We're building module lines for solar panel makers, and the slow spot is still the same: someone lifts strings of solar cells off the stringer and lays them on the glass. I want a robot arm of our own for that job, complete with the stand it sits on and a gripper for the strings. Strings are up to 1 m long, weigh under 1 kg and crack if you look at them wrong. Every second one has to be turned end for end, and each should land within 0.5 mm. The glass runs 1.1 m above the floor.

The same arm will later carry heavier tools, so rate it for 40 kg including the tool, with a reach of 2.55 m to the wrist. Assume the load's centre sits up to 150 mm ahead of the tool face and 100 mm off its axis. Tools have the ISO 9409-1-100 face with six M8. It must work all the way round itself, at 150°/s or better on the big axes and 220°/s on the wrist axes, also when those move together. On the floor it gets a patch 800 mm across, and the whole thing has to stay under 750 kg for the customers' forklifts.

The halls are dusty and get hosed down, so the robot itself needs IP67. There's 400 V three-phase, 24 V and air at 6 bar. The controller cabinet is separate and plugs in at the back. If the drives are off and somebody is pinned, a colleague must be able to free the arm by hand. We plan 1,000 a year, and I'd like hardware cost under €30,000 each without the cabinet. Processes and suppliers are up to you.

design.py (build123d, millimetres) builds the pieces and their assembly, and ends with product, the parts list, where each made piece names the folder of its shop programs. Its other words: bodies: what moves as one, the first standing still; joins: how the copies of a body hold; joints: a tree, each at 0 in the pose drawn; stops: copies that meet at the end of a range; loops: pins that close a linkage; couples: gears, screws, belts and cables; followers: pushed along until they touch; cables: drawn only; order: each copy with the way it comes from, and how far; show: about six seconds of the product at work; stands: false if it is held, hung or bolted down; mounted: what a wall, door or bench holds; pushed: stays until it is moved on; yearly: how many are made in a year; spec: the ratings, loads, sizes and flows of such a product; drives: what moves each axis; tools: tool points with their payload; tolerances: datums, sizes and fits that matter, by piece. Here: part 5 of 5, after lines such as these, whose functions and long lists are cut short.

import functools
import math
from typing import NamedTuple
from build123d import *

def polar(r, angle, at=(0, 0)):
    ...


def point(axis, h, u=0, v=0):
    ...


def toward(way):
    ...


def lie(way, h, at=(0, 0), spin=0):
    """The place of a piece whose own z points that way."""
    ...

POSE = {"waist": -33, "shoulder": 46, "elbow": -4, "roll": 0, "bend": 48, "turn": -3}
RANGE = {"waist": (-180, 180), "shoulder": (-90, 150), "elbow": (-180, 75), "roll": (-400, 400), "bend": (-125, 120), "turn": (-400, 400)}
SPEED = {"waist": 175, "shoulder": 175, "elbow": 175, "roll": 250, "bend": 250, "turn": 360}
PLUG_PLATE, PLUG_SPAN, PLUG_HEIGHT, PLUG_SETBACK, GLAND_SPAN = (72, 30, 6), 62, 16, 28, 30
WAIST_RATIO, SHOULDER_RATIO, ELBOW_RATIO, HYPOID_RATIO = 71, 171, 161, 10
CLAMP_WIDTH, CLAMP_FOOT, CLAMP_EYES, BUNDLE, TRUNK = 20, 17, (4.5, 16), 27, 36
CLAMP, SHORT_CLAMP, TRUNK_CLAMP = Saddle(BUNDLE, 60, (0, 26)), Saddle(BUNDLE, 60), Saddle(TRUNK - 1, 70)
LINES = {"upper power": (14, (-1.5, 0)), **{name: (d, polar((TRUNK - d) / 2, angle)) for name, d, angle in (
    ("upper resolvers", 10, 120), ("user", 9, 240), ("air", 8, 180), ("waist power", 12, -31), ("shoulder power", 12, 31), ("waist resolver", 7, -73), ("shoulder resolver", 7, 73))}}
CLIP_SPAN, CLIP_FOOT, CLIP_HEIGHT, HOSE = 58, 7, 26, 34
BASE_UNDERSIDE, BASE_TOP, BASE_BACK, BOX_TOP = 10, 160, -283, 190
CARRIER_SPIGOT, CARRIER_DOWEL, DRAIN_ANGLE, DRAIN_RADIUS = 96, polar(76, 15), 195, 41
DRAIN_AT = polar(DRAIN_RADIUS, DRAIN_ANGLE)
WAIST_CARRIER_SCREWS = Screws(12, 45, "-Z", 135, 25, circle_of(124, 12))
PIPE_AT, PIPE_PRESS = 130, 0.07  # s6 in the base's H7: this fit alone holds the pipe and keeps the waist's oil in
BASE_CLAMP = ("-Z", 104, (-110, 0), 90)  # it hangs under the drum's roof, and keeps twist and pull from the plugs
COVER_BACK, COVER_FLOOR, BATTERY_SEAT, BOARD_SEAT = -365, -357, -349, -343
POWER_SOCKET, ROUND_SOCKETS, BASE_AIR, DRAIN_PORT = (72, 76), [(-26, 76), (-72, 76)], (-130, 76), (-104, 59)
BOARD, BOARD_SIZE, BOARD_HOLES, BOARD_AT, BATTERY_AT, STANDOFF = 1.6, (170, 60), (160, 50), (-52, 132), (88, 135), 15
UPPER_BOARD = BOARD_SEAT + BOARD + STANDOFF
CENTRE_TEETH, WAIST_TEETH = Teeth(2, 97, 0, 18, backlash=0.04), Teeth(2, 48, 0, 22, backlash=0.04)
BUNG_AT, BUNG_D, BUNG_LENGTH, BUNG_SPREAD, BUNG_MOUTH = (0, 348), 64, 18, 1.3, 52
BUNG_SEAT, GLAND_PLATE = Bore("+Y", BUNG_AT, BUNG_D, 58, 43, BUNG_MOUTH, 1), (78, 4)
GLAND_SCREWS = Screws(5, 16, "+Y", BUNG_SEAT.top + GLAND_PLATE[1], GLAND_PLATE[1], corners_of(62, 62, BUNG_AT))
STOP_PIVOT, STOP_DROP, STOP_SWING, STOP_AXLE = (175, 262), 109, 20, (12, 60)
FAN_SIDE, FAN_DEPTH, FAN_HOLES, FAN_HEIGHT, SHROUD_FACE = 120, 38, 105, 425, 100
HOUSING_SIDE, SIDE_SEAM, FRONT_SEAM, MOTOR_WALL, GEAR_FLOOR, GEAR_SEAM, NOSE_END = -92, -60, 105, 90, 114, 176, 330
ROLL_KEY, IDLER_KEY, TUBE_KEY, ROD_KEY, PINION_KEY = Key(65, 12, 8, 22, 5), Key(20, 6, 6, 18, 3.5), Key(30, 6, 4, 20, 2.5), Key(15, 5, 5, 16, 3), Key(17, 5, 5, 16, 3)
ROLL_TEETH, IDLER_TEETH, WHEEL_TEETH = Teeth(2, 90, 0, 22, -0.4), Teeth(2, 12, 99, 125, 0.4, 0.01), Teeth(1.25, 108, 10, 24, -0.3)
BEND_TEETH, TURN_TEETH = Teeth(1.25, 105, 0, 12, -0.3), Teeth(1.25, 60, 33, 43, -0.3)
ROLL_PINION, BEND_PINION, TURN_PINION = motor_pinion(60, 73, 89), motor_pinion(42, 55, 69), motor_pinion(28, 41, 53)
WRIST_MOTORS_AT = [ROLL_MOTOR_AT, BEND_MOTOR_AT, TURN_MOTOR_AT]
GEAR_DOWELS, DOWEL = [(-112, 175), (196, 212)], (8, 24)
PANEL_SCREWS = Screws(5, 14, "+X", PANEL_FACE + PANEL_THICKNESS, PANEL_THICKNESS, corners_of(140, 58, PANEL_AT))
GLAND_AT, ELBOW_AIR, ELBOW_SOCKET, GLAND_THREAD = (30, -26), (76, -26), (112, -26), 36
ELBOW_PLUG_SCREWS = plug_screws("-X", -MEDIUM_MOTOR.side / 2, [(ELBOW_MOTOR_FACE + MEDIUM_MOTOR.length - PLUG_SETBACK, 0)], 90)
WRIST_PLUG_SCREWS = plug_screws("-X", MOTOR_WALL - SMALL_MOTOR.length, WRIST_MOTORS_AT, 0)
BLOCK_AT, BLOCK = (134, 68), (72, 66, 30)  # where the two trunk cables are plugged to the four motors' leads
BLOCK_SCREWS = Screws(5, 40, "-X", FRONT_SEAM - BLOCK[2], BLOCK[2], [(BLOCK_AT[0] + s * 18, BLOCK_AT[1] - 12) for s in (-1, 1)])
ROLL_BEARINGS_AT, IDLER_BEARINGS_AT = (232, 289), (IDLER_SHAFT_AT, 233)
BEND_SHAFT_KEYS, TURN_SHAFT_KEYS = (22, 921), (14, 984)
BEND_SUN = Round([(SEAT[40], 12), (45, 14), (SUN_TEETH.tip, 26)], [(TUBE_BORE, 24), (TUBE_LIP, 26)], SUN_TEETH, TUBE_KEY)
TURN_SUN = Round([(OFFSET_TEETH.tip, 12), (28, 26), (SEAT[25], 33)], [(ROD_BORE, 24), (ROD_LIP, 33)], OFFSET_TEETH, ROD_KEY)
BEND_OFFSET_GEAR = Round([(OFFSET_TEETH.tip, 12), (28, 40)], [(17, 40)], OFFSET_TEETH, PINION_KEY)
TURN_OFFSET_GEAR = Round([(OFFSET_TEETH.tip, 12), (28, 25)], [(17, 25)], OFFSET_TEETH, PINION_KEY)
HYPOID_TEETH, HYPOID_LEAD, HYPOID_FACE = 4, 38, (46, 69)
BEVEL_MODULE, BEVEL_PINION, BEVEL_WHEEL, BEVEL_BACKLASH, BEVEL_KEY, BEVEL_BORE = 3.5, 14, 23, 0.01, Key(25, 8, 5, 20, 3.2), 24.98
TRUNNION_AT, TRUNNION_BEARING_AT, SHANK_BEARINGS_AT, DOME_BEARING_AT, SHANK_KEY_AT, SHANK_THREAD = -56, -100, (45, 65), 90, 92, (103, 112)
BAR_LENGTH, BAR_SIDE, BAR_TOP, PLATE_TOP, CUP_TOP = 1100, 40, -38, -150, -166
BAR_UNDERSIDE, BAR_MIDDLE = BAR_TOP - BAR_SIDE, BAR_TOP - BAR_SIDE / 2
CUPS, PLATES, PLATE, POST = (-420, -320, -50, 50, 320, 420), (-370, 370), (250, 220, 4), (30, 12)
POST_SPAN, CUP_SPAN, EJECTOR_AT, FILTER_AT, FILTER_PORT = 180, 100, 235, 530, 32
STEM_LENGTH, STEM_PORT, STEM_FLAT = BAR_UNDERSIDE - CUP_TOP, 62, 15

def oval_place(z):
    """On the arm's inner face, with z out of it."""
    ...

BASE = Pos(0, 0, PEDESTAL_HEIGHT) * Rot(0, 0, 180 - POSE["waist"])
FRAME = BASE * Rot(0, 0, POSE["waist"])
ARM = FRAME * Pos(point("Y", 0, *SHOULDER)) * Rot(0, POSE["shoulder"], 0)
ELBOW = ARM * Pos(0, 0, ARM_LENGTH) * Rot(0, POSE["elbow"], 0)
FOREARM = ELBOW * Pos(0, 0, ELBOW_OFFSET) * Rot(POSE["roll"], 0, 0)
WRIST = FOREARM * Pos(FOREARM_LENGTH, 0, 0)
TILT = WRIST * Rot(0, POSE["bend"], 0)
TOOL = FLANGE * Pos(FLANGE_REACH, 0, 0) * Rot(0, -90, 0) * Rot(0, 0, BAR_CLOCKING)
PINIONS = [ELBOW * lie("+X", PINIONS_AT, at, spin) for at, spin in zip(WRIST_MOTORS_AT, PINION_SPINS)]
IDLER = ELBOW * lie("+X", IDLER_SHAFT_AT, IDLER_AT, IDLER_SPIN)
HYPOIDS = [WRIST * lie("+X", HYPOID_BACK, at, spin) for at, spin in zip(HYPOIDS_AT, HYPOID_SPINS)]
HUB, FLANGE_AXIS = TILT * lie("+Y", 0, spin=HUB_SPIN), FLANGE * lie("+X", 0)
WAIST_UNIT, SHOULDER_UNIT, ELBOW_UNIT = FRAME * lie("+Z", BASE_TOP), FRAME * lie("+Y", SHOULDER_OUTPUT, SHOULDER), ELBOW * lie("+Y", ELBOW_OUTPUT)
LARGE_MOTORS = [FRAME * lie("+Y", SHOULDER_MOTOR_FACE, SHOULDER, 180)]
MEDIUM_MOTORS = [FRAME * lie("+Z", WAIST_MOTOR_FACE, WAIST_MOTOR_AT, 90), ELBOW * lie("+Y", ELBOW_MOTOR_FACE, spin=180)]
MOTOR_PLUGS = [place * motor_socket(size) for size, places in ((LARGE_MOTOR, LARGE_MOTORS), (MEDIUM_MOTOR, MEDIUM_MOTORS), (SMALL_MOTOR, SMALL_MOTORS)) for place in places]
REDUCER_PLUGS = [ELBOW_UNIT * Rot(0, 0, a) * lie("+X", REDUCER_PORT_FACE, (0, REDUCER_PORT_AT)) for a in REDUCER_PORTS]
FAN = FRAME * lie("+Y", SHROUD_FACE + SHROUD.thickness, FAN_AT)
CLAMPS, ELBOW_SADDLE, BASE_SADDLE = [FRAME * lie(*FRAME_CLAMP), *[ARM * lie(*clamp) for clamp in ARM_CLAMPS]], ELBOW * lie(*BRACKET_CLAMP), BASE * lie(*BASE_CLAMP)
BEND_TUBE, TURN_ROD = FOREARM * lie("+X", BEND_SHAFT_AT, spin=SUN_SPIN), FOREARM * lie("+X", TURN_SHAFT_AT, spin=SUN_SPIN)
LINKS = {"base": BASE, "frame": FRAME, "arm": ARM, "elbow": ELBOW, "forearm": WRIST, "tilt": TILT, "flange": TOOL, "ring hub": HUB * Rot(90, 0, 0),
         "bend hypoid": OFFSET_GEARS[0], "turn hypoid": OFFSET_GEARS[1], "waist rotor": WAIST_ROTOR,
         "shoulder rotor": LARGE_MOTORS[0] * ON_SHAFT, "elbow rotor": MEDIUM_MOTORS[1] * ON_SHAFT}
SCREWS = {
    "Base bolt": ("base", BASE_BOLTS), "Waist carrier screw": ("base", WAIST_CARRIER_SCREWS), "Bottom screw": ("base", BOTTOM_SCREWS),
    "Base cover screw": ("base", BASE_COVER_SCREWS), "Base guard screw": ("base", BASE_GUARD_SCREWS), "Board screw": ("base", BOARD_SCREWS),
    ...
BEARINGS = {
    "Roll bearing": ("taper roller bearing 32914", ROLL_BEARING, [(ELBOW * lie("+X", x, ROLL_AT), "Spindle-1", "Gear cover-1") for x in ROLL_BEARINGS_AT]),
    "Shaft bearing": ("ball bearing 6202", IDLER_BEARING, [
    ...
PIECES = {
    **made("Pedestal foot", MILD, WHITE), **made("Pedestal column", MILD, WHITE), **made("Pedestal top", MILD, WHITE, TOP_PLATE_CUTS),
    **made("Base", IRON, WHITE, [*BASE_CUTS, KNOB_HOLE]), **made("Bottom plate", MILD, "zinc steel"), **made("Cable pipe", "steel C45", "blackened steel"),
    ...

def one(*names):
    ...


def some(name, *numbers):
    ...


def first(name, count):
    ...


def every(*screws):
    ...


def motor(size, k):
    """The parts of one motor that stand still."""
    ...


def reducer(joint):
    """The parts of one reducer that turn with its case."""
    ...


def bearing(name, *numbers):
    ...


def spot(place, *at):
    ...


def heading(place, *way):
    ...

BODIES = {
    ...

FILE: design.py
    "frame": [*first("Motor plug", 2), *one("Frame", "Cable guide", "Pipe seal", "Stop axle", "Fan shroud", "Fan", "Fan guard", "Cable clamp"), *reducer("Waist"), *reducer("Shoulder"),
              *motor("Medium", 1), *motor("Large", 1), *some("Oil plug", 1, 2, 6), *first("Fan nut", 4),
              *one("Harness bung", "Gland plate", "Level plug", "Grommet", "Waist O-ring", "Shoulder O-ring", "Large O-ring", "Medium O-ring")],
    "arm": [*one("Lower arm", "Shoulder reducer carrier", "Elbow reducer carrier"), *first("Oval cover", 2), *first("Damper", 4), *some("Cable clamp", 2, 3),
            *some("Grommet", 2, 3), "Seat cover-2", "Cover washer-2"],
    "elbow": [*one("Elbow housing", "Elbow hood", "Gear cover", "Elbow panel", "Harness gland", "Harness bracket", "Roll seal", "Dress bracket", "Junction box", "Air valve", "Hose clip"),
              *reducer("Elbow"), *motor("Medium", 2), *motor("Small", 1), *motor("Small", 2), *motor("Small", 3),
              *some("Oil plug", 3, 4), *one("Dowel", "Diamond pin"), "Bracket clamp-1", "Round socket-3", "Air port-2",
              "Grommet-4", "Medium O-ring-2", *first("Small O-ring", 3), *one("Elbow O-ring", "Panel O-ring", "Case O-ring", "Side gasket", "Front gasket"),
              *first("Hood washer", 6), *first("Head bearing", 2),
              *some("Motor plug", 3, 4, 5, 6), *first("Reducer plug", 2), "Connector block-1"],
    "forearm": [*one("Forearm", "Spindle", "Roll gear", "Roll key", "Roll nut", "Wrist fork", "Side cover", "Dome cap", "Shim", "Side O-ring", "Wrist O-ring"),
                *first("Tube seal", 2), *first("Retainer", 2), *first("Tilt seal", 2), "Dowel-2", "Diamond pin-2", "Oil plug-5", "Hose clip-2",
                *first("Wrist washer", 7), *some("Head bearing", 3, 4), *one("Inner root O-ring", "Outer root O-ring")],
    "tilt": one("Tilt housing", "Trunnion", "Bend hypoid ring", "Ring shim", "Flange seal", "Flange cap"),
    "flange": [*one("Tool flange", "Bevel wheel", "Flange nut", "Adapter", "Gripper bar", "Ejector", "Air filter"), "Bevel key-2", "Spacer-3", "Spacer-2", "Dowel-3",
               *first("Post", 8), *first("Post nut", 4), *first("Backing plate", 2), *first("Cup stem", 6), *first("Suction cup", 6), *first("Stem fitting", 6)],
    "stop pin": one("Stop pin"), "fan": one("Fan wheel"),
    "centre gear": one("Centre gear", "Waist reducer input"), "waist rotor": one("Medium motor rotor", "Waist pinion", "Pinion washer"),
    "shoulder rotor": one("Large motor rotor", "Shoulder reducer input"), "elbow rotor": ["Medium motor rotor-2", "Elbow reducer input-1"],
    **{f"{joint.lower()} rotor": [f"Small motor rotor-{k}", f"{joint} pinion-1", f"Pinion pin-{k}"] for k, joint in enumerate(("Roll", "Bend", "Turn"), 1)},
    "idler": one("Idler shaft", "Idler wheel", "Idler key"), "bend gear": one("Bend gear"), "turn gear": one("Turn gear"),
    "bend shaft": [*one("Bend shaft", "Bend sun gear"), *first("Tube key", 2), *first("Needle bearing", 2)], "turn shaft": [*one("Turn shaft", "Turn sun gear"), *first("Shaft key", 2)],
    "bend hypoid": [*one("Bend hypoid pinion", "Bend offset gear"), "Shaft key-3", "End washer-1", "Pinion shim-1"],
    "turn hypoid": [*one("Turn hypoid pinion", "Turn offset gear"), "Shaft key-4", "End washer-2", "Pinion shim-2"],
    "ring hub": [*one("Ring hub", "Turn hypoid ring"), "Ring shim-2"], "bevel pinion": [*one("Bevel pinion", "Bevel key", "Spacer", "Hub nut"), *first("Gear shim", 2)]}
BEARING_FITS = [(f"{name} {part}-{k}", seat) for name, (*_, seats) in BEARINGS.items() for k, (_, *pair) in enumerate(seats, 1) for part, seat in zip(("inner", "outer"), pair)]
for copy, seat in BEARING_FITS:
    next(body for body in BODIES.values() if seat in body).append(copy)
for name, (link, _) in SCREWS.items():
    BODIES["centre gear" if name == "Centre gear screw" else link] += every(name)

# Outer rings that enter their seats out of sight slide in
SLID_IN = one("Shaft bearing outer", "Bend gear bearing outer") + first("Turn gear bearing outer", 2) + first("Pinion bearing outer", 2)
PRESSED = [fit for fit in BEARING_FITS if fit[0] not in SLID_IN] + [
    *zip(first("Head bearing", 4), one("Elbow housing", "Elbow housing", "Wrist fork", "Wrist fork")),
    one("Cable pipe", "Base"), one("Pipe seal", "Frame"), *[(c, "Lower arm-1") for c in first("Oval cover", 2)],
    *[(f"{other}-{k}", f"{joint} pinion-1") for k, joint in enumerate(("Roll", "Bend", "Turn"), 1) for other in ("Small motor rotor", "Pinion pin")],
    one("Idler wheel", "Idler shaft"), one("Roll gear", "Spindle"), one("Roll seal", "Gear cover"), *zip(first("Tube seal", 2), one("Forearm", "Spindle")),
    *zip(first("Grommet", 4), first("Cable clamp", 3) + one("Bracket clamp")), one("Base grommet", "Base clamp"), one("Harness bung", "Frame"),
    *[(c, "Cable pipe-1") for c in first("Pipe liner", 2)],
    one("Bend sun gear", "Bend shaft"), one("Turn sun gear", "Turn shaft"), *[(c, "Bend shaft-1") for c in first("Needle bearing", 2)],
    one("Bend offset gear", "Bend hypoid pinion"), one("Turn offset gear", "Turn hypoid pinion"), one("Bevel wheel", "Tool flange"),
    one("Dome cap", "Wrist fork"), *[(c, "Wrist fork-1") for c in first("Tilt seal", 2)], one("Flange seal", "Tilt housing"),
    one("Flange cap", "Tilt housing"), *zip(first("Dowel", 3), one("Elbow housing", "Forearm", "Adapter")), *zip(first("Diamond pin", 3), one("Elbow housing", "Forearm", "Base")),
    *[(c, "Pedestal top-1") for c in first("Guide sleeve", 2)], *zip(first("Suction cup", 6), first("Cup stem", 6))]


def hinge(name, on, moves, place, way=(0, 0, 1)):
    """Each range is the axis's own; the controller keeps the gripper off the floor, the pedestal and the arm."""
    limits = {"range": [end - POSE[name] for end in RANGE[name]], "after": {other: 0 for other in RANGE if other != name}} if name in RANGE else {}
    return {"name": name, "type": "hinge", "on": on, "moves": moves, "at": spot(place), "axis": heading(place, *way), **limits}


def shaft(name, on, place):
    return hinge(name, on, name, place)


def geared(follows, drive, ratio, follower, driver):
    return {"follows": follows, "drive": drive, "ratio": ratio, "between": one(follower, driver)}


def spur(follows, drive, follower, driver, follower_teeth, driver_teeth):
    return geared(follows, drive, -driver_teeth.count / follower_teeth.count, follower, driver)


def unit(*pair):
    return {**geared(*pair), "unit": True}


def drive(joint, size, k, ratio, efficiency, bears, **more):
    """bears: the rated and the peak torque of the gearing; the controller limits the current to these."""
    gives = {"Large": (24, 55), "Medium": (9.5, 26), "Small": (3.2, 9.5)}[size]
    rated, peak = (min(int(torque * ratio * efficiency), limit) for torque, limit in zip(gives, bears))
    return {"joint": joint, "by": [f"{size} motor stator-{k}", f"{size} motor rotor-{k}"], "rated": rated, "peak": peak, "speed": SPEED[joint], "brake": True, **more}


JOINTS = [
    hinge("waist", "base", "frame", WAIST_UNIT), hinge("shoulder", "frame", "arm", SHOULDER_UNIT), hinge("elbow", "arm", "elbow", ELBOW_UNIT),
    hinge("roll", "elbow", "forearm", FOREARM * lie("+X", ROLL_BEARINGS_AT[1])), hinge("bend", "forearm", "tilt", WRIST, (0, 1, 0)), hinge("turn", "tilt", "flange", TILT, (1, 0, 0)),
    {**hinge("stop pin", "frame", "stop pin", FRAME * Pos(point("Y", 0, *STOP_PIVOT)), (1, 0, 0)), "range": [-STOP_SWING, STOP_SWING]}, shaft("fan", "frame", FAN),
    shaft("centre gear", "frame", WAIST_UNIT), shaft("waist rotor", "frame", MEDIUM_MOTORS[0]), shaft("shoulder rotor", "frame", LARGE_MOTORS[0]),
    shaft("elbow rotor", "elbow", MEDIUM_MOTORS[1]), *[shaft(f"{joint} rotor", "elbow", place) for joint, place in zip(("roll", "bend", "turn"), PINIONS)],
    shaft("idler", "elbow", IDLER), shaft("bend gear", "elbow", BEND_TUBE), shaft("turn gear", "elbow", TURN_ROD),
    shaft("bend shaft", "forearm", BEND_TUBE), shaft("turn shaft", "forearm", TURN_ROD),
    shaft("bend hypoid", "forearm", HYPOIDS[0]), shaft("turn hypoid", "forearm", HYPOIDS[1]),
    shaft("ring hub", "forearm", HUB), shaft("bevel pinion", "tilt", HUB)]

COUPLES = [
    unit("centre gear", "waist", WAIST_RATIO, "Waist reducer input", "Waist reducer carrier"),
    spur("waist rotor", "centre gear", "Waist pinion", "Centre gear", WAIST_TEETH, CENTRE_TEETH),
    unit("shoulder rotor", "shoulder", SHOULDER_RATIO, "Shoulder reducer input", "Shoulder reducer carrier"),
    unit("elbow rotor", "elbow", -ELBOW_RATIO, "Elbow reducer input", "Elbow reducer carrier"),
    spur("idler", "roll", "Idler shaft", "Roll gear", IDLER_TEETH, ROLL_TEETH), spur("roll rotor", "idler", "Roll pinion", "Idler wheel", ROLL_PINION.teeth, WHEEL_TEETH),
    geared("bend hypoid", "bend", -HYPOID_RATIO, "Bend hypoid pinion", "Bend hypoid ring"),
    spur("bend shaft", "bend hypoid", "Bend sun gear", "Bend offset gear", BEND_SUN.teeth, BEND_OFFSET_GEAR.teeth),
    spur("bend rotor", "bend gear", "Bend pinion", "Bend gear", BEND_PINION.teeth, BEND_TEETH),
    geared("bevel pinion", "turn", BEVEL_WHEEL / BEVEL_PINION, "Bevel pinion", "Bevel wheel"),
    geared("turn hypoid", "ring hub", HYPOID_RATIO, "Turn hypoid pinion", "Turn hypoid ring"),
    spur("turn shaft", "turn hypoid", "Turn sun gear", "Turn offset gear", TURN_SUN.teeth, TURN_OFFSET_GEAR.teeth),
    spur("turn rotor", "turn gear", "Turn pinion", "Turn gear", TURN_PINION.teeth, TURN_TEETH)]
# Each long shaft turns with the forearm as well as with its own axis, and the bevel pinion with the tilt housing; a key hands that sum on.
LOOPS = [{"between": [hub, inside], "at": spot(place, size.shaft / 2, 0, z), "axis": heading(place, 0, 0, 1)} for hub, inside, place, size, z in (
    ("bend gear", "bend shaft", BEND_TUBE, TUBE_KEY, BEND_SHAFT_KEYS[0]), ("ring hub", "bevel pinion", HUB, BEVEL_KEY, SHANK_KEY_AT),
    ("turn gear", "turn shaft", TURN_ROD, ROD_KEY, TURN_SHAFT_KEYS[0]))]
DRIVES = [
    drive("waist", "Medium", 1, WAIST_RATIO * CENTRE_TEETH.count / WAIST_TEETH.count, 0.8, (1200, 3000)),
    drive("shoulder", "Large", 1, SHOULDER_RATIO, 0.8, (3300, 8200)), drive("elbow", "Medium", 2, ELBOW_RATIO, 0.8, (1250, 3100)),
    drive("roll", "Small", 1, ROLL_TEETH.count / IDLER_TEETH.count * WHEEL_TEETH.count / ROLL_PINION.teeth.count, 0.94, (180, 330)),
    drive("bend", "Small", 2, HYPOID_RATIO * BEND_TEETH.count / BEND_PINION.teeth.count, 0.8, (180, 330), **{"with": "roll"}),
    drive("turn", "Small", 3, BEVEL_WHEEL / BEVEL_PINION * HYPOID_RATIO * TURN_TEETH.count / TURN_PINION.teeth.count, 0.76, (75, 140),
          **{"with": "bend"})]  # and with the roll


# ---------------------------------------------------------------- Order of assembly

def put(copies, link=None, way=None, travel=0):
    copies = [copies if copies[0] == "@" or copies[-1].isdigit() else f"{copies}-1"] if isinstance(copies, str) else copies
    return {"put": copies, **({"from": heading(link, *toward(way)), "travel": travel} if way else {})}


def led_in(copy, link, *moves):
    return {**put(copy), "path": [heading(link, *move) for move in moves]}


def stretched(name):
    """Rubber that is opened over a spigot and let go into its groove."""
    return {**put(name), "in_place": "opened"}


def fasten(name, travel=0):
    link, screws = SCREWS[name]
    return put(every(name), LINKS[link], screws.way, travel or screws.length + 150)


def group(name, *steps):
    return {"group": name, "steps": list(steps)}


def whole_motor(size, k):
    return put(motor(size, k) + [f"{size} motor rotor-{k}"])


def plug_in(k):
    return put(f"Motor plug-{k}", MOTOR_PLUGS[k - 1], "+Z", 400)


def wrist_motor(k, joint):
    place = PINIONS[k - 1]
    return [group(f"{joint} motor", whole_motor("Small", k), put(f"Small O-ring-{k}", place, "+Z", 40), put(f"{joint} pinion", place, "+Z", 30),
                  put(f"Pinion pin-{k}", place, "+X", 50)), put(f"@{joint} motor", ELBOW, "-X", 400)]


def hypoid(k, joint, **screwing):
    place = HYPOIDS[k - 1]
    return [group(f"{joint} hypoid", put(f"{joint} hypoid pinion"), put(f"Pinion shim-{k}", place, "-Z", 70), put(bearing("Pinion bearing", k), place, "-Z", 70),
                  put(f"Shaft key-{k + 2}", place, "+X", 30)),
            {**put(f"@{joint} hypoid", WRIST, "-X", 160), **screwing}, put(f"Retainer-{k}", WRIST, "-X", 60)]


ORDER = [
    put("Pedestal foot"), put("Pedestal column", BASE, "+Z", 50), put("Pedestal top", BASE, "+Z", 50), put(first("Guide sleeve", 2), BASE, "+Z", 20),
    # The pipe is pressed into the bare base, which lies on a hollow anvil with its machined top face
    group("base", put("Base"), put("Cable pipe", BASE, "-Z", 315), put("Pipe liner-1", BASE, "-Z", 230), put("Pipe liner-2", BASE, "+Z", 90),
          put("Diamond pin-3", BASE, "+Z", 60), put("Drain fitting", BASE, "-Z", 160)),
    group("base clamp", put("Base clamp"), put("Base grommet", BASE_SADDLE, "-Z", 50)),
    group("brake board", put("Brake board"), put(first("Brake button", 6), BASE, "-X", 20)),
    group("base cover", put("Base cover"), put("Power socket", BASE, "-X", 70), fasten("Socket screw"), put(first("Round socket", 2) + one("Air port", "Drain port"), BASE, "-X", 70),
          put("@brake board", BASE, "+X", 100), put(first("Button nut", 6), BASE, "-X", 70), put(one("Battery", "Cover O-ring"), BASE, "+X", 80),
          put(first("Board spacer", 4), BASE, "+X", 80), put("Measuring board", BASE, "+X", 80), fasten("Board screw"), fasten("Battery screw")),
    group("waist reducer", put(reducer("Waist") + one("Waist reducer carrier", "Waist reducer input")), stretched("Waist O-ring"),
          put("Centre gear", FRAME, "+Z", 30), fasten("Centre gear screw"), put("Carrier O-ring", FRAME, "-Z", 20)),
    # The harness goes in with its bung, down the pipe and out at the rear, where it is plugged to the cover; then it is looped and clamped from below
    group("waist", put("Frame"), put("Pipe seal", FRAME, "-Z", 130), put("@waist reducer", FRAME, "-Z", 130), fasten("Waist case screw"),
          put("Stop pin", FRAME, "-Z", 120), put("Stop axle", FRAME, "+X", 230), put("@base", BASE, "-Z", 160), fasten("Waist carrier screw"),
          put("Harness bung", FRAME, "+Y", 240), put("Gland plate", FRAME, "+Y", 240), fasten("Gland screw", 240),
          put("Earth lug", BASE, "-X", 80), fasten("Earth screw"), put("@base cover", BASE, "-X", 80), fasten("Base cover screw"),
          put("@base clamp", BASE, "-Z", 120), fasten("Base clamp screw"), put("Bottom O-ring", BASE, "-Z", 30), put("Bottom plate", BASE, "-Z", 30), fasten("Bottom screw")),
    put("@waist", BASE, "+Z", 50), put(first("Base washer", 6), BASE, "+Z", 100), fasten("Base bolt", 100), put("Vent knob", BASE, "+X", 110),
    put("Seat cover-1", BASE, "+Z", 40), put("Cover washer-1", BASE, "+Z", 20), fasten("Base guard screw"),
    group("waist motor", whole_motor("Medium", 1), put("Medium O-ring", FRAME, "-Z", 60), put("Waist pinion", FRAME, "-Z", 50),
          put("Pinion washer", FRAME, "-Z", 20), fasten("Pinion screw")), put("@waist motor", FRAME, "+Z", 450), fasten("Waist motor screw", 300),
    group("shoulder reducer", put(reducer("Shoulder") + one("Shoulder reducer carrier")), stretched("Shoulder O-ring")),
    put("@shoulder reducer", FRAME, "-Y", 200), fasten("Shoulder case screw"),
    group("shoulder motor", whole_motor("Large", 1), put("Large O-ring", FRAME, "-Y", 70), put("Shoulder reducer input", FRAME, "-Y", 60), fasten("Shoulder input screw")),
    put("@shoulder motor", FRAME, "+Y", 200), fasten("Shoulder motor screw", 300), put(first("Oil plug", 2) + one("Level plug"), FRAME, "+Y", 280),
    put("Oil plug-6", FRAME, "+Z", 420), put("Cable guide", FRAME, "+Y", 300), fasten("Guide screw", 300), fasten("Drum screw"),
    plug_in(1), fasten("Shoulder plug screw", 400), plug_in(2), fasten("Waist plug screw", 400),
    group("fan", put("Fan shroud"), put(one("Fan", "Fan wheel"), FRAME, "+Y", 30), put("Fan guard", FRAME, "+Y", 30), fasten("Fan screw"),
          put(first("Fan nut", 4), FRAME, "-Y", 130)),
    put("@fan", FRAME, "+Y", 200), fasten("Shroud screw"),
    group("lower arm", put("Lower arm"), put(first("Oval cover", 2), ARM * oval_place(0), "+Z", 60), put(first("Damper", 4), ARM, "+Y", 90), fasten("Shoulder damper screw"),
          fasten("Elbow damper screw"), put("Seat cover-2", ARM, "+X", 30), put("Cover washer-2", ARM, "+X", 20), fasten("Arm guard screw")),
    put("@lower arm", ARM, "-Y", 120), fasten("Shoulder screw"),

    group("spindle", put("Spindle"), put("Tube seal-2", FOREARM, "+X", 20)),
    group("forearm", put("Forearm"), put(one("Inner root O-ring", "Outer root O-ring"), FOREARM, "-X", 20), put("@spindle", FOREARM, "-X", 30), fasten("Forearm screw"),
          put(["Dowel-2", "Diamond pin-2", *one("Wrist O-ring", "Tube seal")], FOREARM, "+X", 40)),
    group("idler", put("Idler shaft"), put("Idler key", IDLER, "+X", 20), put("Idler wheel", IDLER, "-Z", 90), put(bearing("Shaft bearing", 1), IDLER, "-Z", 20)),
    group("turn shaft", put("Turn shaft"), put("Shaft key-1", TURN_ROD, "+X", 20), put("Turn gear", TURN_ROD, "-Z", 40), put(bearing("Turn gear bearing", 1), TURN_ROD, "-Z", 20)),
    group("bend shaft", put("Bend shaft"), put("Needle bearing-1", BEND_TUBE, "-Z", 20), put("Needle bearing-2", BEND_TUBE, "+Z", 20), put("Tube key-1", BEND_TUBE, "+X", 20),
          put("Bend gear", BEND_TUBE, "-Z", 60), put(bearing("Bend gear bearing", 1), BEND_TUBE, "+Z", 920)),
    group("bend sun", put("Bend sun gear"), put(bearing("Tube bearing", 1), BEND_TUBE, "-Z", 20)),
    group("turn sun", put("Turn sun gear"), put(bearing("Turn gear bearing", 2), TURN_ROD, "+Z", 20)),
    # Both ends of each long shaft are open to the press while its sun gear goes on
    group("nose", put("Gear cover"), put(bearing("Roll bearing", 1) + bearing("Shaft bearing", 2), ELBOW, "-X", 90),
          put(bearing("Roll bearing", 2), ELBOW, "+X", 60), put("Roll seal", ELBOW, "+X", 30), put(some("Oil plug", 3, 4), ELBOW, "+X", 120), put("@forearm", ELBOW, "+X", 160),
          led_in("Roll key", FOREARM, (0, 12, 0), (-70, 0, 0)), put("Roll gear", ELBOW, "-X", 70), put("Roll nut", ELBOW, "-X", 50), put("@idler", ELBOW, "-X", 90),
          put("@bend shaft", ELBOW, "-X", 1000), led_in("Tube key-2", BEND_TUBE, (6, 0, 0), (0, 0, 50)), put("@bend sun", ELBOW, "+X", 50),
          put("@turn shaft", ELBOW, "-X", 1030), put("Shaft key-2", TURN_ROD, "+X", 30), put("@turn sun", ELBOW, "+X", 50)),
    group("elbow", put("Elbow housing"), put("Case O-ring", ELBOW, "-Y", 50), put(reducer("Elbow") + one("Elbow reducer carrier"), ELBOW, "-Y", 80), fasten("Elbow case screw"),
          *[put(f"Reducer plug-{k}", place, "+Z", 100) for k, place in enumerate(REDUCER_PLUGS, 1)], put("Connector block", ELBOW, "-X", 300), fasten("Block screw", 320),
          put(first("Head bearing", 2), ELBOW, "-X", 360), put(one("Dowel", "Diamond pin", "Elbow O-ring"), ELBOW, "+X", 90), put("@nose", ELBOW, "+X", 110), fasten("Gear cover screw")),
    put("@elbow", ELBOW, "+Y", 120), fasten("Elbow screw"),
    group("elbow motor", whole_motor("Medium", 2), put("Medium O-ring-2", ELBOW, "-Y", 60), put("Elbow reducer input", ELBOW, "-Y", 50), fasten("Elbow input screw")),
    put("@elbow motor", ELBOW, "+Y", 380), fasten("Elbow motor screw", 300),
    *wrist_motor(1, "Roll"), *wrist_motor(2, "Bend"), *wrist_motor(3, "Turn"), fasten("Wrist motor screw", 300),
    *[plug_in(k) for k in (3, 4, 5, 6)], fasten("Elbow plug screw"), fasten("Wrist plug screw"),

    group("ring hub", put("Ring hub"), put("Ring shim-2", HUB, "-Z", 30), put("Turn hypoid ring", HUB, "-Z", 30), fasten("Turn ring screw")),
    group("bevel pinion", put("Bevel pinion"), put("Gear shim-1", HUB, "+Z", 80), put(bearing("Wrist bearing", 2), HUB, "+Z", 80), put("Spacer-1", HUB, "+Z", 60)),
    group("tilt", put("Tilt housing"), put("@bevel pinion", HUB, "-Z", 190), put(bearing("Wrist bearing", 3), HUB, "+Z", 60), put("Gear shim-2", HUB, "+Z", 40),
          put("Bevel key-1", HUB, "+X", 70), put("Bevel wheel", TILT, "-Y", 120), put("Spacer-2", TILT, "-X", 40), put(bearing("Rear bearing", 1), TILT, "-X", 40),
          put(bearing("Front bearing", 1), TILT, "+X", 40), put("Flange seal", TILT, "+X", 20)),
    group("flange", put("Tool flange"), put("Spacer-3", TILT, "-X", 60), put("Bevel key-2", FLANGE_AXIS, "+X", 70)),
    group("side cover", put("Side cover"), stretched("Side O-ring"), put("Shim", WRIST, "+Y", 40)),
    group("wrist", put("Wrist fork"), put(some("Head bearing", 3, 4), WRIST, "-X", 130), put(bearing("Dome bearing", 1), WRIST, "-Y", 200), put("@ring hub", WRIST, "-Y", 200),
          put("Tilt seal-2", WRIST, "-Y", 130), *hypoid(2, "Turn", lead=HYPOID_LEAD, at=spot(HYPOIDS[1])), put("@tilt", WRIST, "-Y", 210),
          put("Hub nut", WRIST, "+Y", 30), put("Dome cap", WRIST, "+Y", 20), put("@flange", TILT, "+X", 160),
          led_in("Flange nut", TILT, (-14, 0, 0), (0, 0, 120)), led_in("Flange cap", TILT, (-9.7, 0, 0), (0, 0, 120)), put("Tilt seal-1", WRIST, "-Y", 70), *hypoid(1, "Bend"),
          put("Ring shim-1", WRIST, "-Y", 40), put("Bend hypoid ring", WRIST, "-Y", 40), put("Trunnion", WRIST, "-Y", 40), fasten("Bend ring screw"),
          put(bearing("Wrist bearing", 1), WRIST, "-Y", 30), put("@side cover", WRIST, "-Y", 40), fasten("Side cover screw"), put("Oil plug-5", WRIST, "+Y", 50),
          fasten("Retainer screw"), put(one("Bend offset gear", "Turn offset gear"), WRIST, "-X", 60), put(first("End washer", 2), WRIST, "-X", 40),
          fasten("Bend end screw"), fasten("Turn end screw")),
    # The four side screws stand in pockets behind the cheeks, and take a torque wrench with a flat bit ratchet
    put("@wrist", WRIST, "+X", 80),
    *[led_in(some("Wrist washer", *ks), WRIST, (6, 0, 0), way) for ks, way in (((1, 2), (0, 0, -80)), ((3,), (0, 0, 80)), ((4, 7), (0, -40, 0)), ((5, 6), (0, 40, 0)))],
    led_in(some("Wrist screw", 1, 2), WRIST, (42, 0, 0), (0, 0, -80)), led_in("Wrist screw-3", WRIST, (42, 0, 0), (0, 0, 80)),
    led_in(some("Wrist side screw", 1, 4), WRIST, (35.5, 0, 0), (0, -40, 0)), led_in(some("Wrist side screw", 2, 3), WRIST, (35.5, 0, 0), (0, 40, 0)),

    group("panel", put("Elbow panel"), put(["Harness gland-1", "Round socket-3", "Air port-2"], ELBOW, "+X", 30)),
    put("Panel O-ring", ELBOW, "+X", 80), put("@panel", ELBOW, "+X", 80), fasten("Panel screw"),
    *[group(f"clamp {k}", put(f"Cable clamp-{k}"), put(f"Grommet-{k}", place, "-Z", 40)) for k, place in enumerate(CLAMPS, 1)],
    group("bracket clamp", put("Bracket clamp"), put("Grommet-4", ELBOW_SADDLE, "-Z", 40)),
    group("bracket", put("Harness bracket"), put("@bracket clamp", ELBOW, "-X", 20), fasten("Bracket clamp screw")), put("@bracket", ELBOW, "+X", 80), fasten("Bracket screw"),
    *[put(f"@clamp {k}", FRAME, "-Y", 130) for k in (1, 2, 3)], fasten("Frame clamp screw"), fasten("Low clamp screw"), fasten("High clamp screw"),
    led_in("Side gasket", ELBOW, (0, 22, 0), (-300, 0, 0)), led_in("Front gasket", ELBOW, (-20, 0, 0), (0, 330, 0)), led_in("Elbow hood", ELBOW, (-3, 0, 0), (0, 330, 0)),
    put(first("Hood washer", 4), ELBOW, "+Y", 80), put(some("Hood washer", 5, 6), ELBOW, "-X", 30), fasten("Hood screw"), fasten("Hood back screw"),
    put("Dress bracket", ELBOW, "+Y", 130), fasten("Dress screw"), put(one("Junction box", "Air valve", "Hose clip"), ELBOW, "+Y", 50),
    fasten("Junction screw"), fasten("Valve screw"), fasten("Dress clip screw"), put("Hose clip-2", WRIST, "+Y", 50), fasten("Wrist clip screw"),
    group("adapter", put("Adapter"), put("Dowel-3", TOOL, "+Z", 30)), put("@adapter", TOOL, "-Z", 30), fasten("Adapter screw"),
    group("gripper", put("Gripper bar"), put(one("Ejector", "Air filter"), TOOL, "+Z", 20), fasten("Unit screw"), put(first("Cup stem", 6), TOOL, "-Z", 20), fasten("Stem screw"),
          put(first("Stem fitting", 6), TOOL, "+Y", 30), put(first("Post", 8), TOOL, "-Z", 140), fasten("Post screw"), put(first("Post nut", 4), TOOL, "-Y", 30),
          put(first("Backing plate", 2), TOOL, "-Z", 30), fasten("Plate screw"), put(first("Suction cup", 6), TOOL, "-Z", 20)),
    put("@gripper", TOOL, "-Z", 90), fasten("Bar screw")]


# ---------------------------------------------------------------- Cables and hoses

def via(body, at, way):
    return [body, spot(LINKS[body], *at), heading(LINKS[body], *Vector(way).normalized())]


def cable(d, finish, *through):
    return {"d": d, "finish": finish, "through": [via(*p) for p in through]}


def strand(route, side):
    """One cable of a bundle that follows the route; it starts that far to the side."""
    side, points = Vector(side), []
    for body, at, way in route:
        way = Vector(way).normalized()
        if points and (bend := points[-1][2].cross(way)).length > 1e-6:
            side = side.rotate(Axis((0, 0, 0), bend), points[-1][2].get_angle(way))
        points.append((body, Vector(at) + side, way))
    return points


def trunk_line(name, start, *beyond, finish="black rubber"):
    """From a socket or plug in the base cover in a slack bow to the base's clamp, round the loop, up the pipe and out through the bung."""
    d, (u, v) = LINES[name]
    loop = [(body, at, -way) for body, at, way in strand(TWIST_LOOP, (u, v))[::-1]]
    middle = (Vector(start) + loop[0][1]) / 2
    bow = [("base", middle + (0, 0, TRUNK_BOW), loop[0][1] - middle + (0, -start[1] / 4, 0))] * (start[0] != BOARD_FACE)
    bung = [("frame", (BUNG_AT[0] + BUNG_SPREAD * u, y, BUNG_AT[1] - BUNG_SPREAD * v), (0, 1, 0)) for y in (BUNG_SEAT.floor, GLAND_SCREWS.seat)]
    return cable(d, finish, ("base", start, (1, 0, 0)), *bow, *loop, ("frame", (u, v, 298), (0, 0, 1)), *bung, *beyond)


def motor_lead(d, finish, start, end):
    """From the connector block back over the elbow motor, and round into a motor's plug."""
    aside = Vector(0, end[1] - start[0], end[2] - start[1])
    middle = Vector(end[0] - 6 - min(aside.length / 2, 40), *start) + aside / 2
    return cable(d, finish, ("elbow", (BLOCK_SCREWS.seat, *start), (-1, 0, 0)), ("elbow", (end[0] - 6, *start), (-1, 0, 0)), ("elbow", middle, aside), ("elbow", end, (1, 0, 0)))


# From the pipe's foot back to the base's clamp. The lines are torsion cable, held only by that clamp and by the bung: between the two they lie loose
# for 680 to 830, so that the waist's 180 degrees twist them by 265 a metre at most, and the loop gives the length that the outer lines ask for
LOOP_RADIUS, LOOP_HEIGHT, TRUNK_BOW = 62, 58, 32
TWIST_LOOP = [("base", (0, 0, PIPE_AT - 8), (0, 0, -1)),
              *[("base", (*polar(LOOP_RADIUS, a, (LOOP_RADIUS, LOOP_RADIUS)), LOOP_HEIGHT), (*polar(1, a + 90), 0)) for a in (-90, -30, 30, 90)],
              ("base", (-18, LOOP_RADIUS, 71), (-0.35, -1, 0.15)),
              *[("base", (BASE_CLAMP[2][0] + s * (CLAMP_WIDTH / 2 + 2), 0, BASE_CLAMP[1] - TRUNK_CLAMP.height / 2), (-1, 0, 0)) for s in (1, -1)]]
HARNESS = [
    ("frame", (-22, 118, 342), (-0.45, 1, -0.1)), ("frame", (-78, 166, 310), (-1, 0.1, -0.9)), ("frame", (-150, 105, 228), (-0.5, -1, -0.25)),
    ("frame", (-172, 0, 222), (0, -1, 0)), ("frame", (-120, -122, 222), (1, -1, 0)), ("frame", (-20, -166, 218), (1, -0.1, 0)), ("frame", (48, -161.5, 258), (0.7, 0, 1)),
    ("frame", (125, -235, 370), (0.5, -0.6, 1)), ("arm", (0, -285, 30), (0, 0, 1)), ("arm", (0, -248.5, 160), (0, 0, 1)), ("arm", (0, -226, 320), (0, 0, 1)),
    ("arm", (0, -266, 490), (0, -0.14, 1)), ("arm", (-6, -281, 800), (-0.04, 0, 1)), ("arm", (0, -281.5, 962), (0.7, 0, 1)),
    ("elbow", (135, -322, 5), (1, 0.1, 0.8)), ("elbow", (238, -190, 62), (0.25, 1, 0)), ("elbow", (248.5, -62, 33), (0, 1, 0)),
    ("elbow", (232, 8, -2), (-0.7, 0.7, -0.7)), ("elbow", (178, *GLAND_AT), (-1, 0, 0)), ("elbow", (150, *GLAND_AT), (-1, 0, 0))]
SOCKET_BACK, BOARD_FACE = COVER_BACK + 16, UPPER_BOARD + BOARD
BOARD_PLUGS = [(x, 23) for x in (-52, -30, 14)]  # resolvers 1, 2 and 3 to 6
BOARD_SUPPLY, BOARD_BATTERY, BRAKE_PLUGS = (10, -24), (64, -24), [(12, -22), (54, -22)]
SHEATH, ORANGE, RED = "black rubber", "#e8622c plastic", "#e2474f plastic"


def board_plug(at):
    return BOARD_FACE, BOARD_AT[0] + at[0], BOARD_AT[1] + at[1]


def upper_harness(name, start, angle, port=None):
    """From the base cover to the elbow's gland, and from there to the connector block, or round to the back of a port in the same panel."""
    d = LINES[name][0]
    u, v = polar((BUNDLE + 0.6 - d) / 2, angle)
    points = strand([("frame", point("Y", 0, *BUNG_AT), (0, 1, 0)), *HARNESS], (u, 0, -v))[1:]
    _, y, z = points[-1][1]
    if port:
        points += [("elbow", (124, y, z), (-1, 0, 0)), ("elbow", (124 - (port[0] - y) / 2, (y + port[0]) / 2, port[1]), (0, 1, 0)),
                   ("elbow", (124, *port), (1, 0, 0)), ("elbow", (PANEL_SCREWS.seat - 12, *port), (1, 0, 0))]
    else:
        x, side = FRONT_SEAM - 6 - d, BLOCK_AT[0] - BLOCK[0] / 2
        points += [("elbow", (128, y, z), (-1, 0, 0)), ("elbow", (x, y, z + 42), (0, 0, 1)), ("elbow", (x, side, z + 42 + 0.8 * (side - y)), (0, 1, 0))]
    return trunk_line(name, start, *points)


# Supply, all fused in the controller's cabinet, whose two-channel stop circuit cuts the drives and lets the brakes fall:
#   400 V three-phase, one inverter a motor, by the power socket: waist and elbow 20 A peak (2.5 mm2), shoulder 38 A (4 mm2), each wrist motor 8 A (1 mm2)
#   24 V 5 A brakes and fan, by the power socket and the brake board: a pair in each motor's power cable; each of six buttons frees one brake by hand,
#     and a 39 V suppressor across each coil lets its brake close in 0.05 s
#   24 V 0.3 A measuring board, by the first round socket: it feeds and reads the six resolvers; on the 7.2 V battery it sleeps, and wakes to count turns (0.4 mA)
#   24 V 2 A user supply, by the second round socket: elbow socket, junction box, air valve, vacuum switch
#   Earth, 4 mm2, by the power socket: to its own screw in the base, and in each power cable to the motor and its link
#   Air, 6 bar: base port, hose in the harness, elbow port, valve, ejector, six cups
CABLES = [
    upper_harness("upper power", (SOCKET_BACK, 46, 76), 45), upper_harness("upper resolvers", board_plug(BOARD_PLUGS[2]), 144),  # axes 3 to 6
    upper_harness("user", (COVER_BACK + 12, *ROUND_SOCKETS[1]), 315, ELBOW_SOCKET), upper_harness("air", (COVER_BACK + 12, *BASE_AIR), 230, ELBOW_AIR),
    cable(4, "#9bbf30 plastic", ("base", (SOCKET_BACK, 108, 65), (1, 0, 0)), ("base", (-315, 128, 62), (1, 1, 0)), ("base", (-286, 152.5, 84), (0.2, 0, 1))),  # earth
    trunk_line("waist power", (SOCKET_BACK, 72, 76), ("frame", (-5, 165, 410), (-0.15, 0.3, 1)), ("frame", (-85, 165, 505), (-1, -0.6, 0.4)), ("frame", (-130, 81, 517), (0, -1, 0))),
    trunk_line("shoulder power", (SOCKET_BACK, 98, 76), ("frame", (-40, 160, 285), (-1, 0.8, -0.3)), ("frame", (-105, 225, 325), (0, 0.5, 1)),
               ("frame", (-20, 275, 445), (0.7, 0.3, 1)), ("frame", (69, 295, 480), (1, 0, 0)), finish=ORANGE),
    trunk_line("waist resolver", board_plug(BOARD_PLUGS[0]), ("frame", (-25, 160, 410), (-0.3, 0.5, 1)), ("frame", (-105, 178, 507), (-1, -0.6, 0.4)), ("frame", (-160, 81, 517), (0, -1, 0))),
    trunk_line("shoulder resolver", board_plug(BOARD_PLUGS[1]), ("frame", (22, 190, 335), (0, 1, 0.7)), ("frame", (-15, 288, 470), (0.5, 0.3, 1)), ("frame", (69, 295, 510), (1, 0, 0))),
    cable(4, SHEATH, ("frame", (-130, 81, 509), (0, 1, 0)), ("frame", (-130, 106, 507), (0, 1, -0.2)), ("frame", (-130, 122, FAN_HEIGHT + FAN_SIDE / 2), (0, 0, -1))),
    cable(6, SHEATH, ("base", (COVER_BACK + 12, *ROUND_SOCKETS[0]), (1, 0, 0)), ("base", (-322, -35, 96), (0, -0.2, 1)), ("base", board_plug(BOARD_SUPPLY), (-1, 0, 0))),
    *[cable(1.6, colour, ("base", (BATTERY_SEAT + 20, 66 - s, 120), (1, 0, 0)), ("base", (-302 - s, 40, 114), (0, -1, 0)),
            ("base", board_plug((BOARD_BATTERY[0] + s, BOARD_BATTERY[1])), (-1, 0, 0))) for s, colour in ((-1, RED), (1, SHEATH))],
    *[cable(7, SHEATH, ("base", (SOCKET_BACK, y, z), (1, 0, 0)), ("base", (x, y - 24, z), (0, -1, 0)), ("base", (BOARD_SEAT + 7, BOARD_AT[0] + at[0], BOARD_AT[1] + at[1] - 4), (0, 0, 1)))
      for (x, y, z), at in zip(((-322, 36, 63), (-326, 36, 88)), BRAKE_PLUGS)],  # the brake lines, in and out
    cable(10, "#d8d8cc plastic", ("base", (*DRAIN_AT, WAIST_CARRIER_SCREWS.seat - 16), (0, 0, -1)), ("base", (-75, -55, 84), (-1, -0.8, -0.2)),
          ("base", (-200, -118, 68), (-1, -0.1, -0.06)), ("base", (COVER_BACK + 12, *DRAIN_PORT), (-1, 0, 0))),  # the waist's drain hose
    *[motor_lead(d, finish, (y0 + s * 4, z0), (WRIST_PLUG_SCREWS.under(PLUG_PLATE[2] - PLUG_HEIGHT), y + s * GLAND_SPAN / 2, z))
      for (y, z), (y0, z0) in zip(WRIST_MOTORS_AT, ((150, 95), (130, 95), (110, 95))) for s, d, finish in ((-1, 8, ORANGE), (1, 6, SHEATH))],
    *[motor_lead(d, finish, start, (ELBOW_PLUG_SCREWS.under(PLUG_PLATE[2] - PLUG_HEIGHT), ELBOW_PLUG_SCREWS.points[0][0], s * GLAND_SPAN / 2))
      for s, d, finish, start in ((-1, 12, ORANGE, (130, 79)), (1, 6, SHEATH, (150, 77)))],
    # The dress: air and signals from the elbow's panel to the gripper. It is the cell's, and so is its slack: while it is fitted,
    # the controller holds axis 4 between -15 and 90 degrees, and axis 6 between -190 and 10; the bare robot turns 400 each way
    cable(HOSE, "#26262a plastic", ("elbow", (272, 245, 324), (1, 0, 0)), ("elbow", (312, 245, 324), (1, 0, 0)), ("elbow", (700, 362, 244), (1, 0, -0.25)),
          ("forearm", (-270, 195, -4), (1, -0.9, -0.17)), ("forearm", (-128, 114, -12), (1, 0, 0)), ("forearm", (-86, 114, -12), (1, 0, 0))),
    cable(10, RED, ("elbow", (168, *ELBOW_AIR), (1, 0, 0)), ("elbow", (235, 130, 40), (0.2, 1, 0.8)), ("elbow", (165, 240, 85), (-1, 0.3, 0.3)),
          ("elbow", (112, 246, 165), (0.1, 0, 1)), ("elbow", (156, 234, 220), (0.3, -0.1, 1))),
    cable(10, RED, ("elbow", (156, 245, 248), (0, 1, 0.2)), ("elbow", (172, 284, 301), (0.5, 0, 1)), ("elbow", (230, 256, 328), (1, -0.5, 0)), ("elbow", (280, 245, 327), (1, 0, 0))),
    cable(5, "#d8d8cc plastic", ("elbow", (166, *ELBOW_SOCKET), (1, 0, 0)), ("elbow", (290, 170, -60), (0.2, 1, 0)), ("elbow", (200, 245, -20), (-0.7, 0.1, 1)),
          ("elbow", (138, 258, 170), (0, 0, 1)), ("elbow", (173, 250, 224), (1, 0, 0))),
    cable(4, SHEATH, ("elbow", (271, 250, 224), (1, 0, 0)), ("elbow", (298, 268, 251), (0, 0.5, 1)), ("elbow", (245, 280, 294), (-1, -0.1, 0.6)),
          ("elbow", (240, 248, 313), (1, -0.6, 0.2)), ("elbow", (280, 243, 316), (1, 0, 0))),
    cable(4, SHEATH, ("elbow", (156, 253, 292), (0, 1, 0)), ("elbow", (105, 275, 281), (-1, 0, -0.7)), ("elbow", (100, 268, 231), (0.7, -0.2, -1)), ("elbow", (173, 250, 224), (1, 0, 0))),
    # Wound round the flange's neck; it unwinds as the bar is turned end for end
    cable(14, "#e9d5d6 plastic", ("forearm", (-92, 116, -12), (1, 0.1, 0)), ("forearm", (10, 140, -12), (1, 0.1, -0.05)), ("flange", (112, 50, 4), (0.3, -0.9, -0.3)),
          ("flange", (66, -66, 8), (-0.8, -0.6, 0)), ("flange", (-50, -84, 12), (-1, 0.1, 0)), ("flange", (-165, -56, -20), (-0.1, 0.5, -1)),
          ("flange", (-110, -30, -50), (1, 0, 0)), ("flange", (110, -30, -50), (1, 0, 0)), ("flange", (EJECTOR_AT - 42, 0, BAR_TOP + 11), (1, 0.3, 0))),
    cable(26, "#a9b9ee plastic", ("flange", (EJECTOR_AT + 42, 0, BAR_TOP + 19), (1, 0, 0.3)), ("flange", (430, 0, 48), (1, 0, 0.65)), ("flange", (535, 0, 118), (1, 0, 0.2)),
          ("flange", (FILTER_AT + FILTER_PORT + 6, 0, 70), (0, 0, -1)), ("flange", (FILTER_AT + FILTER_PORT, 0, BAR_TOP + 40), (0, 0, -1))),
    *[cable(5, "#d98a80 plastic", ("flange", (port, 15, BAR_TOP + 10 + 3 * (k % 3)), (0, 1, 0)), ("flange", (port + math.copysign(30, x - port), 44, BAR_TOP - 4 - 5 * (k % 3)), (x - port, 0, 0)),
            ("flange", (x - math.copysign(35, x - port), 44, BAR_TOP - 4 - 5 * (k % 3)), (x - port, 0, 0)), ("flange", (x, 52, BAR_UNDERSIDE), (0, 0, -1)),
            ("flange", (x, STEM_FLAT + 12, CUP_TOP + STEM_PORT), (0, -1, 0))) for k, (x, port) in enumerate(zip(CUPS, range(EJECTOR_AT - 30, EJECTOR_AT + 31, 12)))]]


# The holes of the locating pins are reamed in one set-up with the seats that they place: piece, axis, a height in the hole, places, zone of position
PIN_HOLES = [("Elbow housing", "X", GEAR_SEAM - 6, GEAR_DOWELS, 0.05), ("Gear cover", "X", GEAR_SEAM + 6, GEAR_DOWELS, 0.05), ("Base", "Z", BASE_TOP - 6, [CARRIER_DOWEL], 0.03)]


def move(seconds, *angles):
    return {"move": dict(zip(POSE, angles)), "seconds": seconds}


product = {
    "name": "Six-axis robot for solar cell strings, 40 kg at 2.55 m",
    "yearly": 1000,
    "pieces": PIECES,
    "bodies": BODIES,
    "joins": [*[[a, b, "press"] for a, b in PRESSED], *[[f"Pedestal {end}-1", "Pedestal column-1", "weld"] for end in ("foot", "top")],  # MAG fillet welds
              *[[button, "Brake board-1", "solder"] for button in first("Brake button", 6)], *[[gasket, "Elbow housing-1", "glue"] for gasket in one("Side gasket", "Front gasket")]],
    "joints": JOINTS,
    "couples": COUPLES,
    "loops": LOOPS,
    "followers": [{"joint": "stop pin", "between": one("Stop pin", "Base"), "pushed": True}],  # it swings aside, so that the waist reaches 180 both ways
    "stops": [{"joint": "stop pin", "at": s * STOP_SWING, "between": one("Stop pin", "Frame")} for s in (-1, 1)],
    "drives": DRIVES,
    "tools": [{"on": "Tool flange-1", "at": spot(TOOL), "payload_kg": 40}],
    "tolerances": {name: {"features": [{"at": list(point(way, h, *at)), "size": "H7", "position": zone} for at in points]} for name, way, h, points, zone in PIN_HOLES},
    "cables": CABLES,
    "order": ORDER,
    "show": [move(0.7, 0, -14, -6, 0, 20, 0), move(1.3, 150, -26, 8, 0, 18, -30), move(0.6, 150, -10, 16, 0, -6, -30), move(0.6, 150, -30, 0, 0, 30, -30),
             move(1.0, 70, -36, -14, 70, 10, -90), move(1.2, -32, -14, -6, 0, 20, -180), move(0.8, 0, 0, 0, 0, 0, -180)],
    "stands": False,
    "mounted": ["Pedestal foot-1"],  # by eight M20 floor anchors
    "spec": {"grams": 435000 + 195000 + 8000,  # the arm; pedestal and gripper are estimates
             "volts": 400, "ip": 67, "mates": [["Tool flange-1", "PCD 100"]],
             "flows": [{"of": "air", "bar": 0.6, "bore": 2, "in": spot(TOOL, x, 0, CUP_TOP + 2), "out": spot(TOOL, x, STEM_FLAT + 10, CUP_TOP + STEM_PORT)}
                       for x in CUPS[:1]],
             "loads": [{"on": "Tool flange-1", "newtons": 400, "way": [0, 0, -1]}]}}
